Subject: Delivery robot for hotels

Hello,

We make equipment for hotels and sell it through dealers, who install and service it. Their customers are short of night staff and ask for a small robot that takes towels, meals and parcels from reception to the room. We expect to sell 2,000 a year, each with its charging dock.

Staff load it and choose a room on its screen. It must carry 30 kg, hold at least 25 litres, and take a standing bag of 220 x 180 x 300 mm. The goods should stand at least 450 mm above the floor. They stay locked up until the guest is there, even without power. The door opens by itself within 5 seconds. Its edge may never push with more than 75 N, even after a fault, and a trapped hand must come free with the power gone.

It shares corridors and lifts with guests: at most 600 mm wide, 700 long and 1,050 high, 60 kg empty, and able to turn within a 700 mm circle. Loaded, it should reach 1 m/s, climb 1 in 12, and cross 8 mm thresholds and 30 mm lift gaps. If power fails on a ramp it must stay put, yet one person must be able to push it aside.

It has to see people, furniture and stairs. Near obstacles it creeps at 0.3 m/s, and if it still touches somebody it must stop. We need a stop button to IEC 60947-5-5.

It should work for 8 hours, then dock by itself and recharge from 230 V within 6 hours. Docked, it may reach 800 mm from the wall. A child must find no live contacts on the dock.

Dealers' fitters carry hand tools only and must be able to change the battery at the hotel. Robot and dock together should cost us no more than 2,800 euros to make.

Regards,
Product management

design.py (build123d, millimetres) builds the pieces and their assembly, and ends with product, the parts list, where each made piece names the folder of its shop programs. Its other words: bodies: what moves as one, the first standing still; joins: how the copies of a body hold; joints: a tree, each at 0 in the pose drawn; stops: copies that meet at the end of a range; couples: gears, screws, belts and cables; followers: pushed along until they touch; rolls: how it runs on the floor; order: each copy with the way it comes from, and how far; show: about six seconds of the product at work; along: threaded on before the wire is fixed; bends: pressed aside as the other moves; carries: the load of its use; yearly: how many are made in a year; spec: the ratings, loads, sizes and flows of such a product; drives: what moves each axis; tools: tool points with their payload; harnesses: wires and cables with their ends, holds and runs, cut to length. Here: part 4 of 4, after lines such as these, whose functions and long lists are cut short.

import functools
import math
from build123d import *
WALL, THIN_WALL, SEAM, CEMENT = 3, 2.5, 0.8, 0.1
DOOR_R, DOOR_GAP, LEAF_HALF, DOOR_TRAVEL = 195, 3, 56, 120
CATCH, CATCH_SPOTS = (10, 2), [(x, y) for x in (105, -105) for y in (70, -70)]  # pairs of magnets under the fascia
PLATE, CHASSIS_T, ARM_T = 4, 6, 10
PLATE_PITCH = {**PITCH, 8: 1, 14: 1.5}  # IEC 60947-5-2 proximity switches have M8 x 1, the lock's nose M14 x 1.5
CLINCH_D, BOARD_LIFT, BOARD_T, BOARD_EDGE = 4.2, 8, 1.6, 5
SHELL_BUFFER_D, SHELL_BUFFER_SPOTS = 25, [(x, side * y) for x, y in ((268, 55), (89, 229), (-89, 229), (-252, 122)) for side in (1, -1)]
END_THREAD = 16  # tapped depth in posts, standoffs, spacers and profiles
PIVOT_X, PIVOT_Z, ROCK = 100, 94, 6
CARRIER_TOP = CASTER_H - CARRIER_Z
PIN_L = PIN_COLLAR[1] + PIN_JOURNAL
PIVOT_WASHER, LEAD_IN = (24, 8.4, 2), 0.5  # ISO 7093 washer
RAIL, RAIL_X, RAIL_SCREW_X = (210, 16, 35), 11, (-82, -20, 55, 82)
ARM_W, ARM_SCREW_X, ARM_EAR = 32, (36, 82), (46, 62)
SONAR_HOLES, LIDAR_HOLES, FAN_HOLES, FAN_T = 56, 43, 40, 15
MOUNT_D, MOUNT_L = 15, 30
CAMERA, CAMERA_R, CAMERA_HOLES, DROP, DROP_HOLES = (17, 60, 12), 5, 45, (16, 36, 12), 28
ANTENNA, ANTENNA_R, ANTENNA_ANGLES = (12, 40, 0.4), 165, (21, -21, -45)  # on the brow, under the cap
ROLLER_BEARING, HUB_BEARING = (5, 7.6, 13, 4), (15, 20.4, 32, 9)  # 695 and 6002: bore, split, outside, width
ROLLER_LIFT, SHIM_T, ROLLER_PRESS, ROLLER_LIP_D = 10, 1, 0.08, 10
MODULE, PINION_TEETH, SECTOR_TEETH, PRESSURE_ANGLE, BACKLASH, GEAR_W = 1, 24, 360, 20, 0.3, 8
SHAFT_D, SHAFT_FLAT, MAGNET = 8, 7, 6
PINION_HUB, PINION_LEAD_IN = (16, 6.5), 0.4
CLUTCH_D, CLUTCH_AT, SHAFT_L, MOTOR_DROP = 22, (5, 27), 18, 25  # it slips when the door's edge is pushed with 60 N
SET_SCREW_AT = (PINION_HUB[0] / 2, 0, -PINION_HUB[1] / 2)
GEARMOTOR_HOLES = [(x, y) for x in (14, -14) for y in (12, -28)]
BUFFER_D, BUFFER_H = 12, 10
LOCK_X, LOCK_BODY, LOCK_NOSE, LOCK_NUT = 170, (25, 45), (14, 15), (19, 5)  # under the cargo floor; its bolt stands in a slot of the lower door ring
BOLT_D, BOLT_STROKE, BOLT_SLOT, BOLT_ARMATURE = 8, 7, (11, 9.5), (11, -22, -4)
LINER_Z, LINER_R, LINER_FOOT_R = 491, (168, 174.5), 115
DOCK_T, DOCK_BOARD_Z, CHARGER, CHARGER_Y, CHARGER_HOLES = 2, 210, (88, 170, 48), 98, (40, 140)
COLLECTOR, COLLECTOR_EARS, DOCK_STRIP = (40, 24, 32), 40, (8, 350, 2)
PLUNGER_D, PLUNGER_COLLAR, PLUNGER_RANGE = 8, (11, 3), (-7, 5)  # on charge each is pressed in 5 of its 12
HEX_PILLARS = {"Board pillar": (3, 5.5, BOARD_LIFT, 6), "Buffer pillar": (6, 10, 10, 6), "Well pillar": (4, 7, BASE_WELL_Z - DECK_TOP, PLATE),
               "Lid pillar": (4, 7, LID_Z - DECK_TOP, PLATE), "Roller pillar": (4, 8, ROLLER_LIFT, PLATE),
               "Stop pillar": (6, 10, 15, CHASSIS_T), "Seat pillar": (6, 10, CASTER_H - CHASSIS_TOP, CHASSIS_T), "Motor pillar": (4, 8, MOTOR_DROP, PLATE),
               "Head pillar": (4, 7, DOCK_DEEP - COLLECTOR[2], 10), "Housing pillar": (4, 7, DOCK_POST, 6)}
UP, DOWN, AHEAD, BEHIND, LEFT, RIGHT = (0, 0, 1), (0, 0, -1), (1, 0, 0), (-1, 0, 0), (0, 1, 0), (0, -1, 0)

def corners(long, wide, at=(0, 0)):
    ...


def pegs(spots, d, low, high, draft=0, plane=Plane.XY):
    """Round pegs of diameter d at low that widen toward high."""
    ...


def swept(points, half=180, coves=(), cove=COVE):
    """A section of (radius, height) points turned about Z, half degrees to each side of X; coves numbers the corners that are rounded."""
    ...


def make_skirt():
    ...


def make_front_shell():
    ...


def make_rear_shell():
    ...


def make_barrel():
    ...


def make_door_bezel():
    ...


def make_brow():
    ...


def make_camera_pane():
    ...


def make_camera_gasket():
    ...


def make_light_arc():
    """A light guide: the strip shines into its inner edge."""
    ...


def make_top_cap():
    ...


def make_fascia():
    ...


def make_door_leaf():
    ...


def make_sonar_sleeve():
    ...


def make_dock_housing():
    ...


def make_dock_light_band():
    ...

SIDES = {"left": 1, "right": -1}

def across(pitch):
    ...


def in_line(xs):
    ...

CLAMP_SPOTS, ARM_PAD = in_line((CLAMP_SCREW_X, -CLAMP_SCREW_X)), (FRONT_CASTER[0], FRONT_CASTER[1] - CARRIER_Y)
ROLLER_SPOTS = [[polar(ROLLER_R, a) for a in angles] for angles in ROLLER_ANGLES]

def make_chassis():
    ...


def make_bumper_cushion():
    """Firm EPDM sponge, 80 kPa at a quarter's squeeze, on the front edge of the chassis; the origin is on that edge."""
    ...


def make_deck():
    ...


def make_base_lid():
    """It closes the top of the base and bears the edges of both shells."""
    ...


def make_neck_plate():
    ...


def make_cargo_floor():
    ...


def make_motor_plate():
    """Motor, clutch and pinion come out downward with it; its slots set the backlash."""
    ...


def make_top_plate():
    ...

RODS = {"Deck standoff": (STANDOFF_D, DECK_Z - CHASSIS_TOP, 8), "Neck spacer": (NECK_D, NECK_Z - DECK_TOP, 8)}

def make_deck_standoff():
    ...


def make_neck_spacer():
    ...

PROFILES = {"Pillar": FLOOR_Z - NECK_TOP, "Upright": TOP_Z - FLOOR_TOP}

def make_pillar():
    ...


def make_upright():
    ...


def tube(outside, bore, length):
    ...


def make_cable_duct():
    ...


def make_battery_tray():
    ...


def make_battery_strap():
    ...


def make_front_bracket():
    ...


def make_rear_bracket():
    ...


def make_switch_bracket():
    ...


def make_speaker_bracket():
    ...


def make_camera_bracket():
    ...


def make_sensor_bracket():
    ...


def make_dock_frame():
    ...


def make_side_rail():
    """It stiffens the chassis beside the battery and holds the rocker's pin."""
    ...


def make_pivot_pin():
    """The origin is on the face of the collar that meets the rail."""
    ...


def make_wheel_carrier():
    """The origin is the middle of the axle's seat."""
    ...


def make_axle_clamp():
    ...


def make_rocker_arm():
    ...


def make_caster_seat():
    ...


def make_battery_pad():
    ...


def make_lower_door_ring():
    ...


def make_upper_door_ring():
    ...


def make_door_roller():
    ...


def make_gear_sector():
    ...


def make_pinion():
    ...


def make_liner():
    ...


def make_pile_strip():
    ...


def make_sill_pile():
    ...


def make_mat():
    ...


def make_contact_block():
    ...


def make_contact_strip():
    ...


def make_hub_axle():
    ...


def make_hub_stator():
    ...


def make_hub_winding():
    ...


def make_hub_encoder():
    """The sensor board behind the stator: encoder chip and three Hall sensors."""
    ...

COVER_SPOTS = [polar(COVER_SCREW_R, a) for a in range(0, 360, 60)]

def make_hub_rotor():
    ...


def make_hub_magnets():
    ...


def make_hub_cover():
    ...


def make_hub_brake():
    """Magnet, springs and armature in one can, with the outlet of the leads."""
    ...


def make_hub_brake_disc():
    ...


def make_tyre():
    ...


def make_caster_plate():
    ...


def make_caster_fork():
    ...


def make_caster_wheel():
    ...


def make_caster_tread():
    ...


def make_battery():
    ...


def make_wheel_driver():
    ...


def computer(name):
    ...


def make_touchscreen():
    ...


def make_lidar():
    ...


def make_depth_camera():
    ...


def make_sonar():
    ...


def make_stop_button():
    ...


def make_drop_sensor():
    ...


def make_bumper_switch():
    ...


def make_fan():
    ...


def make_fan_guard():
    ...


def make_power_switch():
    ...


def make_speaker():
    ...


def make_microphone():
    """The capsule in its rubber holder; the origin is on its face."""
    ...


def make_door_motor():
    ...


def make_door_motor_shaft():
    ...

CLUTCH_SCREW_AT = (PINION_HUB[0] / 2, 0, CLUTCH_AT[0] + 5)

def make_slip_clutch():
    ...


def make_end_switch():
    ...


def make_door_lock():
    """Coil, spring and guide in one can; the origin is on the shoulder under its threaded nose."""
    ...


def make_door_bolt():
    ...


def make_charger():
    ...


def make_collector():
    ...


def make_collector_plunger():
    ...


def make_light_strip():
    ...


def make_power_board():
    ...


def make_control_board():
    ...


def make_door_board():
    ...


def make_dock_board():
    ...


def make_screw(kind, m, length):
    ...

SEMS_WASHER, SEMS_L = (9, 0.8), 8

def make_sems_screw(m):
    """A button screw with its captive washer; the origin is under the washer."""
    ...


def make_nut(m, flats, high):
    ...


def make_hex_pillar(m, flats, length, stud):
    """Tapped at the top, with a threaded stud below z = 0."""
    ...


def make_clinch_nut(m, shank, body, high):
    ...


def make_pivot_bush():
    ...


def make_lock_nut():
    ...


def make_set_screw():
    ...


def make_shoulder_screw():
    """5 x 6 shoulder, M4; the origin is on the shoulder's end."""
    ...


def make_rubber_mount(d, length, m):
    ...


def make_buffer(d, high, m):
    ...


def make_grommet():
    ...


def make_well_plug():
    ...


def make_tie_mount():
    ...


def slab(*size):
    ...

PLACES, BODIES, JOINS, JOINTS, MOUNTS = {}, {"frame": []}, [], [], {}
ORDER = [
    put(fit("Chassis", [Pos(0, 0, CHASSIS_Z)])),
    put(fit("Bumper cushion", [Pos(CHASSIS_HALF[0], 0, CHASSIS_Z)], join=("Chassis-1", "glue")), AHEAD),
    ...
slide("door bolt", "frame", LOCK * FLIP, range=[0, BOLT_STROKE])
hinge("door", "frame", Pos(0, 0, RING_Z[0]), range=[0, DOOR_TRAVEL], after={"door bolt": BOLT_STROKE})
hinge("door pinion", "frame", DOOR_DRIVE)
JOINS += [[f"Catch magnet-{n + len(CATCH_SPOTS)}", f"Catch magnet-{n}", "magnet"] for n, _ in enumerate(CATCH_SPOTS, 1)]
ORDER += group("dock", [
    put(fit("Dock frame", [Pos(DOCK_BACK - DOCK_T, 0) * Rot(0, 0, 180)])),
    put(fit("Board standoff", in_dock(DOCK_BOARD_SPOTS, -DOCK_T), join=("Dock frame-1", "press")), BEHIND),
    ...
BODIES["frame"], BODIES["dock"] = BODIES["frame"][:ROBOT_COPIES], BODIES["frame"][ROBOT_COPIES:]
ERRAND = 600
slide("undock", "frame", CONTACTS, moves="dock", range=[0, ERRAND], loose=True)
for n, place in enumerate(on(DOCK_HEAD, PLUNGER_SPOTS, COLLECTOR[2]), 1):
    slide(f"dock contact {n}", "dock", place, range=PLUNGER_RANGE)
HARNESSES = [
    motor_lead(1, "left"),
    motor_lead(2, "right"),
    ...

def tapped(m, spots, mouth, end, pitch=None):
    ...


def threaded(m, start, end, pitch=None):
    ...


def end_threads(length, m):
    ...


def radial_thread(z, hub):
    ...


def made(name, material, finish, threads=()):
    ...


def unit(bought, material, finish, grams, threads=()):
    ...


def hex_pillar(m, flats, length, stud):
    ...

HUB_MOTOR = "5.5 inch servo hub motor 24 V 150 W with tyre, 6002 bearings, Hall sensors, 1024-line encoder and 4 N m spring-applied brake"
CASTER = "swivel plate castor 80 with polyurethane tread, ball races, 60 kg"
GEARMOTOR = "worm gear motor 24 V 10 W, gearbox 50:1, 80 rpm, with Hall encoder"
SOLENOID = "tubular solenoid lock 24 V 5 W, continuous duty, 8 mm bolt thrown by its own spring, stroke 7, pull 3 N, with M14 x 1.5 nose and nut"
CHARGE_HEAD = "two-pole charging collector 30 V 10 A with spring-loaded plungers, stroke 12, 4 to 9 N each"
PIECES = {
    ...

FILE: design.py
    **made("Base lid", "aluminium 5052-H32", "white paint"),
    **made("Neck plate", "aluminium 5052-H32", "white paint"),
    **made("Cargo floor", "aluminium 5052-H32", "aluminium"),
    **made("Top plate", "aluminium 5052-H32", "black anodised aluminium"),
    **made("Side rail", "aluminium 6061-T6", "aluminium", threads=tapped(6, in_line(RAIL_SCREW_X), 0, END_THREAD)),
    **made("Pivot pin", "stainless steel 303", "stainless steel", threads=tapped(8, [(0, 0)], PIN_L, PIN_L - END_THREAD)),
    **made("Deck standoff", "free-cutting steel 11SMnPb30", "zinc steel", threads=end_threads(*RODS["Deck standoff"][1:])),
    **made("Neck spacer", "free-cutting steel 11SMnPb30", "white paint", threads=end_threads(*RODS["Neck spacer"][1:])),
    **made("Pillar", "aluminium 6063-T6", "aluminium", threads=end_threads(PROFILES["Pillar"], 5)),
    **made("Upright", "aluminium 6063-T6", "aluminium", threads=end_threads(PROFILES["Upright"], 5)),
    **made("Cable duct", "PVC", "white plastic"),
    **made("Caster seat", "aluminium 6061-T6", "aluminium"),
    **made("Battery tray", "steel DC01", "zinc steel"),
    **made("Battery strap", "steel DC01", "zinc steel"),
    **made("Motor plate", "steel DC01", "zinc steel"),
    **made("Front bracket", "mild steel S235", "zinc steel"),
    **made("Rear bracket", "steel DC01", "zinc steel"),
    **made("Switch bracket", "steel DC01", "zinc steel"),
    **made("Speaker bracket", "steel DC01", "zinc steel"),
    **made("Camera bracket", "steel DC01", "zinc steel"),
    **made("Sensor bracket", "steel DC01", "zinc steel"),
    **made("Wheel carrier", "aluminium 6061-T6", "aluminium",
           threads=tapped(6, CLAMP_SPOTS, 0, END_THREAD) + tapped(8, in_line(ARM_SCREW_X), CARRIER_TOP, CARRIER_TOP - END_THREAD)),
    **made("Axle clamp", "aluminium 6061-T6", "aluminium"),
    **made("Rocker arm", "aluminium 6061-T6", "aluminium"),
    **made("Battery pad", "foam", "black foam"),
    **made("Lower door ring", "aluminium 5052-H32", "black anodised aluminium"),
    **made("Upper door ring", "aluminium 5052-H32", "black anodised aluminium"),
    **made("Door roller", "acetal (POM)", "white plastic"),
    **made("Gear sector", "acetal (POM)", "white plastic"),
    **made("Pinion", "brass C360", "brass", threads=radial_thread(SET_SCREW_AT[2], PINION_HUB[0])),
    **made("Liner", "ABS", "light grey plastic"),
    **made("Mat", "silicone", "dark grey rubber"),
    **made("Contact block", "PA6 V0", "black plastic"),
    **made("Contact strip", "brass C260", "nickel"),
    **made("Power board", "FR4", "green plastic"),
    **made("Control board", "FR4", "green plastic"),
    **made("Door board", "FR4", "green plastic"),
    **made("Dock board", "FR4", "green plastic"),
    **made("Dock frame", "steel DC01", "white paint"),
    **made("Dock housing", "ABS V0", "#f2f1ed plastic"),
    **made("Dock light band", "PC", "#f0953a plastic"),
    "Hub axle": unit(HUB_MOTOR, "steel", "steel", 130),
    "Hub stator": unit(HUB_MOTOR, "steel", "steel", 700),
    "Hub winding": unit(HUB_MOTOR, "copper", "copper", 380),
    "Hub encoder": unit(HUB_MOTOR, "FR4", "green plastic", 10),
    "Hub rotor": unit(HUB_MOTOR, "aluminium", "aluminium", 620, tapped(4, COVER_SPOTS, -19, -10)),
    "Hub magnets": unit(HUB_MOTOR, "steel", "nickel", 285),
    "Hub cover": unit(HUB_MOTOR, "aluminium", "aluminium", 130),
    "Hub brake": unit(HUB_MOTOR, "steel", "blackened steel", 450),
    "Hub brake disc": unit(HUB_MOTOR, "steel", "steel", 60),
    "Tyre": unit(HUB_MOTOR, "rubber", "black rubber", 220),
    "Hub bearing inner": unit(HUB_MOTOR, "steel", "steel", 10),
    "Hub bearing outer": unit(HUB_MOTOR, "steel", "steel", 20),
    "Hub cover screw": unit(HUB_MOTOR, "steel", "steel", 1.5, threaded(4, 0, -10)),
    "Caster plate": unit(CASTER, "steel", "zinc steel", 160),
    "Caster fork": unit(CASTER, "steel", "zinc steel", 150),
    "Caster wheel": unit(CASTER, "PA6", "grey plastic", 80),
    "Caster tread": unit(CASTER, "TPU", "dark grey rubber", 45),
    "Door motor": unit(GEARMOTOR, "steel", "zinc steel", 340, tapped(4, GEARMOTOR_HOLES, 0, -8)),
    "Door motor shaft": unit(GEARMOTOR, "steel", "steel", 20),
    "Slip clutch": unit("friction slip clutch, set to 0.8 N m, 8 mm bore and 8 mm shaft with flat", "steel", "steel", 60, radial_thread(CLUTCH_SCREW_AT[2], CLUTCH_D)),
    "Door lock": unit(SOLENOID, "steel", "zinc steel", 130, threaded(LOCK_NOSE[0], 0, LOCK_NOSE[1], PLATE_PITCH[LOCK_NOSE[0]])),
    "Door bolt": unit(SOLENOID, "steel", "steel", 24),
    "Door lock nut": unit(SOLENOID, "steel", "zinc steel", 6, tapped(LOCK_NOSE[0], [(0, 0)], 0, LOCK_NUT[1], PLATE_PITCH[LOCK_NOSE[0]])),
    "Battery": unit("LiFePO4 battery pack 25.6 V 25 Ah with BMS protection, thermistor and charge counter on CAN", "ABS", "#2456a6 plastic", 6800),
    "Wheel driver": unit("dual hub servo driver 24 V, 15 A a channel, two brake outputs with a separate 24 V release input, CAN", "aluminium", "black anodised aluminium", 450),
    "Navigation computer": unit("Pico-ITX navigation computer 12 V 12 W with heat sink", "FR4", "#1f6b45 plastic", 160),
    "Screen computer": unit("Pico-ITX Android computer 12 V 8 W with heat sink, amplifier, Wi-Fi, 4G and Bluetooth", "FR4", "#1f6b45 plastic", 160),
    "Touchscreen": unit("8 inch touch display 5 V 3 W, USB-C", "glass", "#6f9fe0 plastic", 260),
    "Lidar": unit("enclosed 360 degree lidar 5 V 2 W", "ABS", "black plastic", 110, tapped(3, corners(LIDAR_HOLES, LIDAR_HOLES), 0, 6)),
    "Depth camera": unit("infrared depth camera 5 V 2 W, view 68 x 45 degrees, USB-C", "aluminium", "dark grey plastic", 30, tapped(3, across(CAMERA_HOLES), 0, 6)),
    "Sonar": unit("two-probe ultrasonic range sensor 5 V", "ABS", "light grey plastic", 25, tapped(3, across(SONAR_HOLES), 0, 6)),
    "Stop button": unit("22 mm emergency stop switch to IEC 60947-5-5, latching after 4 mm, twist to release, two NC contacts 30 V 3 A", "PA6", "#c01f30 plastic", 40, threaded(22, 0, -12, 1)),
    "Stop button nut": unit("knurled panel ring M22x1", "PA6", "black plastic", 3, tapped(22, [(0, 0)], 0, 5, 1)),
    "Drop sensor": unit("infrared time-of-flight sensor 5 V 0.35 W, 2 m, 250 readings a second", "ABS", "black plastic", 6, tapped(3, across(DROP_HOLES), 0, 6)),
    "Bumper switch": unit("plunger microswitch, NC, 30 V 1 A, 1 mm to trip and 10 mm overtravel", "PA6", "black plastic", 6),
    "End switch": unit("Hall proximity switch M8 x 1, 5 V", "brass", "nickel", 15, threaded(8, 0, 8, PLATE_PITCH[8])),
    "Fan": unit("fan 50 x 15, 12 V 1 W, with M3 inserts", "PBT", "black plastic", 25, tapped(3, corners(FAN_HOLES, FAN_HOLES), 0, FAN_T)),
    "Fan guard": unit("pressed finger guard 50 x 50", "steel", "nickel", 8),
    "Power switch": unit("snap-in rocker switch 30 V 6 A", "PA6", "black plastic", 4),
    "Push switch": unit("yellow snap-in rocker switch 30 V 6 A", "PA6", "yellow plastic", 4),
    "Speaker": unit("boxed loudspeaker 8 ohm 5 W", "ABS", "black plastic", 90),
    "Microphone": unit("electret microphone 2 V in a 9 mm rubber holder, with lead", "rubber", "grey rubber", 1),
    "Light strip": unit("side-emitting RGB LED strip 5 V 2 W, self-adhesive", "FR4", "white plastic", 6),
    "Antenna": unit("self-adhesive film antenna with U.FL lead", "PET", "black plastic", 2),
    "Charger": unit("sealed double-insulated LiFePO4 charger, 230 V in, 29.2 V 8 A out, fused C14 inlet", "PC V0", "black plastic", 1050, tapped(4, corners(*CHARGER_HOLES), 0, 8)),
    "Collector": unit(CHARGE_HEAD, "PA6 V0", "black plastic", 40),
    "Collector plunger": unit(CHARGE_HEAD, "brass", "nickel", 15),
    "Dock light strip": unit("orange LED strip 24 V 2 W, self-adhesive", "FR4", "white plastic", 8),
    "Pivot bush": unit("flanged polymer bush 16 x 18 x 12", "acetal (POM)", "#d9c76a plastic", 1.2),
    "Pivot washer": unit("large washer ISO 7093, 8.4 x 24 x 2", "steel", "zinc steel", 6),
    "Roller bearing inner": {"bought": "BEARING 695"},
    "Roller bearing outer": {"bought": "BEARING 695"},
    "Roller shim": unit("shim ring 5 x 7 x 1", "steel", "steel", 0.2),
    "Shoulder screw": unit("socket shoulder screw 5 x 6, M4", "stainless steel", "stainless steel", 3, threaded(4, 0, -4)),
    "Rubber mount": unit("rubber mount 15 x 30, M4 steel inserts", "rubber", "black rubber", 10, tapped(4, [(0, 0)], 0, 7) + tapped(4, [(0, 0)], MOUNT_L, MOUNT_L - 7)),
    "Door buffer": unit("rubber buffer 12 x 10, M4 stud", "rubber", "black rubber", 3, threaded(4, 0, -4)),
    "Shell buffer": unit("rubber buffer 25 x 10, M6 stud", "rubber", "black rubber", 12, threaded(6, 0, -6)),
    "Door magnet": {"bought": "MAGNET 6x6"},
    "Catch magnet": {"bought": "MAGNET 10x2"},
    "Set screw": {"bought": "ISO4026 M4x5"},
    "Pile strip": unit("self-adhesive pile strip, 4 high", "felt", "black felt", 5),
    "Sill pile": unit("self-adhesive pile strip, 5.5 high", "felt", "black felt", 2),
    "Grommet": unit("rubber grommet for a 28 hole in 4 mm plate", "rubber", "black rubber", 3),
    "Well plug": unit("rubber blanking plug 18", "rubber", "black rubber", 1),
    "Tie mount": unit("self-adhesive cable tie mount 13 x 13", "ABS", "white plastic", 0.4),
    "Board standoff": {"bought": "STANDOFF M3x12"},
    "Strip stud": {"bought": "STUD M3x10"},
    "Driver stud": {"bought": "STUD M4x12"},
    "Clinch nut M3": {"bought": "CLINCH M3"},
    "Clinch nut M4": {"bought": "CLINCH M4"},
    "Insert": {"bought": "INSERT M4x6"},
    "Nut M3": {"bought": "ISO4032 M3"},
    "Lock nut M4": {"bought": "ISO10511 M4"},
    **{name: hex_pillar(*sizes) for name, sizes in HEX_PILLARS.items()},
    "Button screw M4x6": {"bought": "ISO7380 M4x6"},
    "Button screw M4x8": {"bought": "ISO7380 M4x8"},
    "Button screw M4x10": {"bought": "ISO7380 M4x10"},
    "Button screw M5x12": {"bought": "ISO7380 M5x12"},
    "Button screw M5x16": {"bought": "ISO7380 M5x16"},
    "Cap screw M3x6": {"bought": "ISO4762 M3x6"},
    "Cap screw M3x8": {"bought": "ISO4762 M3x8"},
    "Cap screw M6x20": {"bought": "ISO4762 M6x20"},
    "Cap screw M6x30": {"bought": "ISO4762 M6x30"},
    "Cap screw M8x16": {"bought": "ISO4762 M8x16"},
    "Cap screw M8x22": {"bought": "ISO4762 M8x22"},
    **{f"Sems screw M{m}x{SEMS_L}": unit(f"socket button screw M{m} x {SEMS_L} with captive washer and nylon patch", "steel", "blackened steel", m / 3,
                                         threaded(m, 0, SEMS_WASHER[1] - SEMS_L)) for m in (3, 4)},
}


def copies(piece, shape):
    return [Solid(shape.solid().wrapped.Moved(place.wrapped)) for place in PLACES[piece]]


if __name__ == "__main__":
    assembly = Compound(children=[
        *copies("Skirt", make_skirt()),  # Skirt
        *copies("Front shell", make_front_shell()),  # Front shell
        *copies("Rear shell", make_rear_shell()),  # Rear shell
        *copies("Barrel", make_barrel()),  # Barrel
        *copies("Door bezel", make_door_bezel()),  # Door bezel
        *copies("Door leaf", make_door_leaf()),  # Door leaf
        *copies("Brow", make_brow()),  # Brow
        *copies("Camera pane", make_camera_pane()),  # Camera pane
        *copies("Camera gasket", make_camera_gasket()),  # Camera gasket
        *copies("Light arc", make_light_arc()),  # Light arc
        *copies("Top cap", make_top_cap()),  # Top cap
        *copies("Fascia", make_fascia()),  # Fascia
        *copies("Sonar sleeve", make_sonar_sleeve()),  # Sonar sleeve
        *copies("Chassis", make_chassis()),  # Chassis
        *copies("Bumper cushion", make_bumper_cushion()),  # Bumper cushion
        *copies("Deck", make_deck()),  # Deck
        *copies("Base lid", make_base_lid()),  # Base lid
        *copies("Neck plate", make_neck_plate()),  # Neck plate
        *copies("Cargo floor", make_cargo_floor()),  # Cargo floor
        *copies("Top plate", make_top_plate()),  # Top plate
        *copies("Side rail", make_side_rail()),  # Side rail
        *copies("Pivot pin", make_pivot_pin()),  # Pivot pin
        *copies("Deck standoff", make_deck_standoff()),  # Deck standoff
        *copies("Neck spacer", make_neck_spacer()),  # Neck spacer
        *copies("Pillar", make_pillar()),  # Pillar
        *copies("Upright", make_upright()),  # Upright
        *copies("Cable duct", make_cable_duct()),  # Cable duct
        *copies("Caster seat", make_caster_seat()),  # Caster seat
        *copies("Battery tray", make_battery_tray()),  # Battery tray
        *copies("Battery strap", make_battery_strap()),  # Battery strap
        *copies("Motor plate", make_motor_plate()),  # Motor plate
        *copies("Front bracket", make_front_bracket()),  # Front bracket
        *copies("Rear bracket", make_rear_bracket()),  # Rear bracket
        *copies("Switch bracket", make_switch_bracket()),  # Switch bracket
        *copies("Speaker bracket", make_speaker_bracket()),  # Speaker bracket
        *copies("Camera bracket", make_camera_bracket()),  # Camera bracket
        *copies("Sensor bracket", make_sensor_bracket()),  # Sensor bracket
        *copies("Wheel carrier", make_wheel_carrier()),  # Wheel carrier
        *copies("Axle clamp", make_axle_clamp()),  # Axle clamp
        *copies("Rocker arm", make_rocker_arm()),  # Rocker arm
        *copies("Battery pad", make_battery_pad()),  # Battery pad
        *copies("Lower door ring", make_lower_door_ring()),  # Lower door ring
        *copies("Upper door ring", make_upper_door_ring()),  # Upper door ring
        *copies("Door roller", make_door_roller()),  # Door roller
        *copies("Gear sector", make_gear_sector()),  # Gear sector
        *copies("Pinion", make_pinion()),  # Pinion
        *copies("Liner", make_liner()),  # Liner
        *copies("Mat", make_mat()),  # Mat
        *copies("Contact block", make_contact_block()),  # Contact block
        *copies("Contact strip", make_contact_strip()),  # Contact strip
        *copies("Power board", make_power_board()),  # Power board
        *copies("Control board", make_control_board()),  # Control board
        *copies("Door board", make_door_board()),  # Door board
        *copies("Dock board", make_dock_board()),  # Dock board
        *copies("Dock frame", make_dock_frame()),  # Dock frame
        *copies("Dock housing", make_dock_housing()),  # Dock housing
        *copies("Dock light band", make_dock_light_band()),  # Dock light band
        *copies("Hub axle", make_hub_axle()),  # Hub axle
        *copies("Hub stator", make_hub_stator()),  # Hub stator
        *copies("Hub winding", make_hub_winding()),  # Hub winding
        *copies("Hub encoder", make_hub_encoder()),  # Hub encoder
        *copies("Hub rotor", make_hub_rotor()),  # Hub rotor
        *copies("Hub magnets", make_hub_magnets()),  # Hub magnets
        *copies("Hub cover", make_hub_cover()),  # Hub cover
        *copies("Hub brake", make_hub_brake()),  # Hub brake
        *copies("Hub brake disc", make_hub_brake_disc()),  # Hub brake disc
        *copies("Tyre", make_tyre()),  # Tyre
        *copies("Hub bearing inner", tube(HUB_BEARING[1], HUB_BEARING[0], HUB_BEARING[3])),  # Hub bearing inner
        *copies("Hub bearing outer", tube(HUB_BEARING[2], HUB_BEARING[1] + 0.06, HUB_BEARING[3])),  # Hub bearing outer
        *copies("Hub cover screw", make_screw("Button", 4, 10)),  # Hub cover screw
        *copies("Caster plate", make_caster_plate()),  # Caster plate
        *copies("Caster fork", make_caster_fork()),  # Caster fork
        *copies("Caster wheel", make_caster_wheel()),  # Caster wheel
        *copies("Caster tread", make_caster_tread()),  # Caster tread
        *copies("Door motor", make_door_motor()),  # Door motor
        *copies("Door motor shaft", make_door_motor_shaft()),  # Door motor shaft
        *copies("Slip clutch", make_slip_clutch()),  # Slip clutch
        *copies("Door lock", make_door_lock()),  # Door lock
        *copies("Door bolt", make_door_bolt()),  # Door bolt
        *copies("Door lock nut", make_nut(LOCK_NOSE[0], *LOCK_NUT)),  # Door lock nut
        *copies("Battery", make_battery()),  # Battery
        *copies("Wheel driver", make_wheel_driver()),  # Wheel driver
        *copies("Navigation computer", computer("Navigation computer")),  # Navigation computer
        *copies("Screen computer", computer("Screen computer")),  # Screen computer
        *copies("Touchscreen", make_touchscreen()),  # Touchscreen
        *copies("Lidar", make_lidar()),  # Lidar
        *copies("Depth camera", make_depth_camera()),  # Depth camera
        *copies("Sonar", make_sonar()),  # Sonar
        *copies("Stop button", make_stop_button()),  # Stop button
        *copies("Stop button nut", tube(29, 22, 5)),  # Stop button nut
        *copies("Drop sensor", make_drop_sensor()),  # Drop sensor
        *copies("Bumper switch", make_bumper_switch()),  # Bumper switch
        *copies("End switch", make_end_switch()),  # End switch
        *copies("Fan", make_fan()),  # Fan
        *copies("Fan guard", make_fan_guard()),  # Fan guard
        *copies("Power switch", make_power_switch()),  # Power switch
        *copies("Push switch", make_power_switch()),  # Push switch
        *copies("Speaker", make_speaker()),  # Speaker
        *copies("Microphone", make_microphone()),  # Microphone
        *copies("Light strip", make_light_strip()),  # Light strip
        *copies("Antenna", slab(*ANTENNA)),  # Antenna
        *copies("Charger", make_charger()),  # Charger
        *copies("Collector", make_collector()),  # Collector
        *copies("Collector plunger", make_collector_plunger()),  # Collector plunger
        *copies("Dock light strip", slab(*DOCK_STRIP)),  # Dock light strip
        *copies("Pivot bush", make_pivot_bush()),  # Pivot bush
        *copies("Pivot washer", tube(*PIVOT_WASHER)),  # Pivot washer
        *copies("Roller bearing inner", tube(ROLLER_BEARING[1], ROLLER_BEARING[0], ROLLER_BEARING[3])),  # Roller bearing inner
        *copies("Roller bearing outer", tube(ROLLER_BEARING[2], ROLLER_BEARING[1] + 0.06, ROLLER_BEARING[3])),  # Roller bearing outer
        *copies("Roller shim", tube(7, 5.1, SHIM_T)),  # Roller shim
        *copies("Shoulder screw", make_shoulder_screw()),  # Shoulder screw
        *copies("Rubber mount", make_rubber_mount(MOUNT_D, MOUNT_L, 4)),  # Rubber mount
        *copies("Door buffer", make_buffer(BUFFER_D, BUFFER_H, 4)),  # Door buffer
        *copies("Shell buffer", make_buffer(SHELL_BUFFER_D, BUFFER_H, 6)),  # Shell buffer
        *copies("Door magnet", pegs([(0, 0)], MAGNET, 0, MAGNET)[0]),  # Door magnet
        *copies("Catch magnet", pegs([(0, 0)], CATCH[0], 0, CATCH[1])[0]),  # Catch magnet
        *copies("Set screw", make_set_screw()),  # Set screw
        *copies("Pile strip", make_pile_strip()),  # Pile strip
        *copies("Sill pile", make_sill_pile()),  # Sill pile
        *copies("Grommet", make_grommet()),  # Grommet
        *copies("Well plug", make_well_plug()),  # Well plug
        *copies("Tie mount", make_tie_mount()),  # Tie mount
        *copies("Board standoff", tube(CLINCH_D, 3, PLATE + BOARD_LIFT)),  # Board standoff
        *copies("Strip stud", pegs([(0, 0)], 3, 0, 10)[0]),  # Strip stud
        *copies("Driver stud", pegs([(0, 0)], 4, 0, 12)[0]),  # Driver stud
        *copies("Clinch nut M3", make_clinch_nut(3, 4.2, 6.3, 1.5)),  # Clinch nut M3
        *copies("Clinch nut M4", make_clinch_nut(4, 5.4, 7.9, 2)),  # Clinch nut M4
        *copies("Insert", swept([(2, 0), (2.5, 0), (2.5, -6), (2, -6)])),  # Insert
        *copies("Nut M3", make_nut(3, 5.5, 2.4)),  # Nut M3
        *copies("Lock nut M4", make_lock_nut()),  # Lock nut M4
        *copies("Board pillar", make_hex_pillar(*HEX_PILLARS["Board pillar"])),  # Board pillar
        *copies("Buffer pillar", make_hex_pillar(*HEX_PILLARS["Buffer pillar"])),  # Buffer pillar
        *copies("Well pillar", make_hex_pillar(*HEX_PILLARS["Well pillar"])),  # Well pillar
        *copies("Lid pillar", make_hex_pillar(*HEX_PILLARS["Lid pillar"])),  # Lid pillar

        *copies("Roller pillar", make_hex_pillar(*HEX_PILLARS["Roller pillar"])),  # Roller pillar
        *copies("Stop pillar", make_hex_pillar(*HEX_PILLARS["Stop pillar"])),  # Stop pillar
        *copies("Seat pillar", make_hex_pillar(*HEX_PILLARS["Seat pillar"])),  # Seat pillar
        *copies("Motor pillar", make_hex_pillar(*HEX_PILLARS["Motor pillar"])),  # Motor pillar
        *copies("Head pillar", make_hex_pillar(*HEX_PILLARS["Head pillar"])),  # Head pillar
        *copies("Housing pillar", make_hex_pillar(*HEX_PILLARS["Housing pillar"])),  # Housing pillar
        *copies("Button screw M4x6", make_screw("Button", 4, 6)),  # Button screw M4x6
        *copies("Button screw M4x8", make_screw("Button", 4, 8)),  # Button screw M4x8
        *copies("Button screw M4x10", make_screw("Button", 4, 10)),  # Button screw M4x10
        *copies("Button screw M5x12", make_screw("Button", 5, 12)),  # Button screw M5x12
        *copies("Button screw M5x16", make_screw("Button", 5, 16)),  # Button screw M5x16
        *copies("Cap screw M3x6", make_screw("Cap", 3, 6)),  # Cap screw M3x6
        *copies("Cap screw M3x8", make_screw("Cap", 3, 8)),  # Cap screw M3x8
        *copies("Cap screw M6x20", make_screw("Cap", 6, 20)),  # Cap screw M6x20
        *copies("Cap screw M6x30", make_screw("Cap", 6, 30)),  # Cap screw M6x30
        *copies("Cap screw M8x16", make_screw("Cap", 8, 16)),  # Cap screw M8x16
        *copies("Cap screw M8x22", make_screw("Cap", 8, 22)),  # Cap screw M8x22
        *copies("Sems screw M3x8", make_sems_screw(3)),  # Sems screw M3x8
        *copies("Sems screw M4x8", make_sems_screw(4)),  # Sems screw M4x8
    ])

product = {
    "name": "Hotel delivery robot",
    "yearly": 2000,
    "pieces": PIECES,
    "bodies": BODIES,
    "joins": JOINS,
    "joints": JOINTS,
    # The robot's stops are rubber: a range ends where they first touch, and they give a little more
    "stops": [{"joint": "door", "at": 0, "between": ["Gear sector-1", "Door buffer-1"]},
              {"joint": "door", "at": DOOR_TRAVEL, "between": ["Gear sector-1", "Door buffer-2"]},
              *[{"joint": f"{side} suspension", "at": at, "between": [f"Rocker arm-{n}", f"Shell buffer-{n + k}"]}
                for n, side in enumerate(SIDES, 1) for at, k in ((ROCK, 0), (-ROCK, 2))],
              *[{"joint": f"dock contact {n}", "at": at, "between": [f"Collector plunger-{n}", "Collector-1"]} for n in (1, 2) for at in PLUNGER_RANGE],
              *[{"joint": "door bolt", "at": at, "between": ["Door bolt-1", "Door lock-1"]} for at in (0, BOLT_STROKE)]],
    # The lower rollers carry the door; the upper ones turn only while it leans on them, and have no couple
    "couples": [{"follows": "door pinion", "drive": "door", "ratio": -SECTOR_TEETH / PINION_TEETH, "between": ["Pinion-1", "Gear sector-1"]},
                *[{"follows": f"door roller {n}", "drive": "door", "friction": True, "between": [f"Door roller-{n}", "Lower door ring-1"]} for n, _ in enumerate(ROLLER_SPOTS[0], 1)]],
    "followers": [{"joint": f"dock contact {n}", "between": [f"Collector plunger-{n}", f"Contact strip-{n}"], "toward": 1} for n in (1, 2)],
    "bends": [["Pile strip-1", "Door leaf-1"], ["Sill pile-1", "Door leaf-1"]],
    "rolls": {"along": AHEAD, "wheels": [["left wheel", "Tyre-1"], ["right wheel", "Tyre-2"], *[[f"caster wheel {n}", f"Caster tread-{n}"] for n in range(1, 5)]]},
    # Without power the two brakes hold 114 N, the loaded robot on a slope of 1 in 8; the push switch frees them, and it then rolls with 15 to 25 N.
    # The door board's current limit sets the door's torque, and a hand can push a dead door back against the clutch, unless it is shut and bolted.
    "drives": [*[{"joint": f"{side} wheel", "by": [f"Hub stator-{n}", f"Hub magnets-{n}"], "rated": 5, "peak": 9, "speed": 980, "brake": True} for n, side in enumerate(SIDES, 1)],
               {"joint": "door", "by": ["Door motor-1", "Door motor shaft-1"], "rated": 4, "peak": 4, "speed": 32},
               {"joint": "door bolt", "by": ["Door lock-1", "Door bolt-1"], "rated": 3, "peak": 3, "speed": 100}],
    "tools": [{"on": "Liner-1", "at": [0, 0, LINER_Z + WALL], "payload_kg": 30}],
    "carries": [{"on": ["Mat-1"], "newtons": 300}],
    "order": ORDER,
    "harnesses": HARNESSES,
    "show": [{"light": True, "seconds": 0.5}, {"move": {"roll": ERRAND, "undock": ERRAND}, "seconds": 1.5}, {"move": {"door bolt": BOLT_STROKE}, "seconds": 0.2},
             {"move": {"door": DOOR_TRAVEL}, "seconds": 3.8}, {"move": {"door": 0}, "seconds": 3.8}, {"move": {"door bolt": 0}, "seconds": 0.2},
             {"move": {"roll": 0, "undock": 0}, "seconds": 1.5}],
    "spec": {"grams": 55000, "size": [None, 510, 930], "volts": 25.6, "watts": 80, "run_hours": 8,
             "work": [{"drive": "door", "by": "motor", "out": "door", "travel": DOOR_TRAVEL, "newtons": 1500, "rated": 4000}]},
}
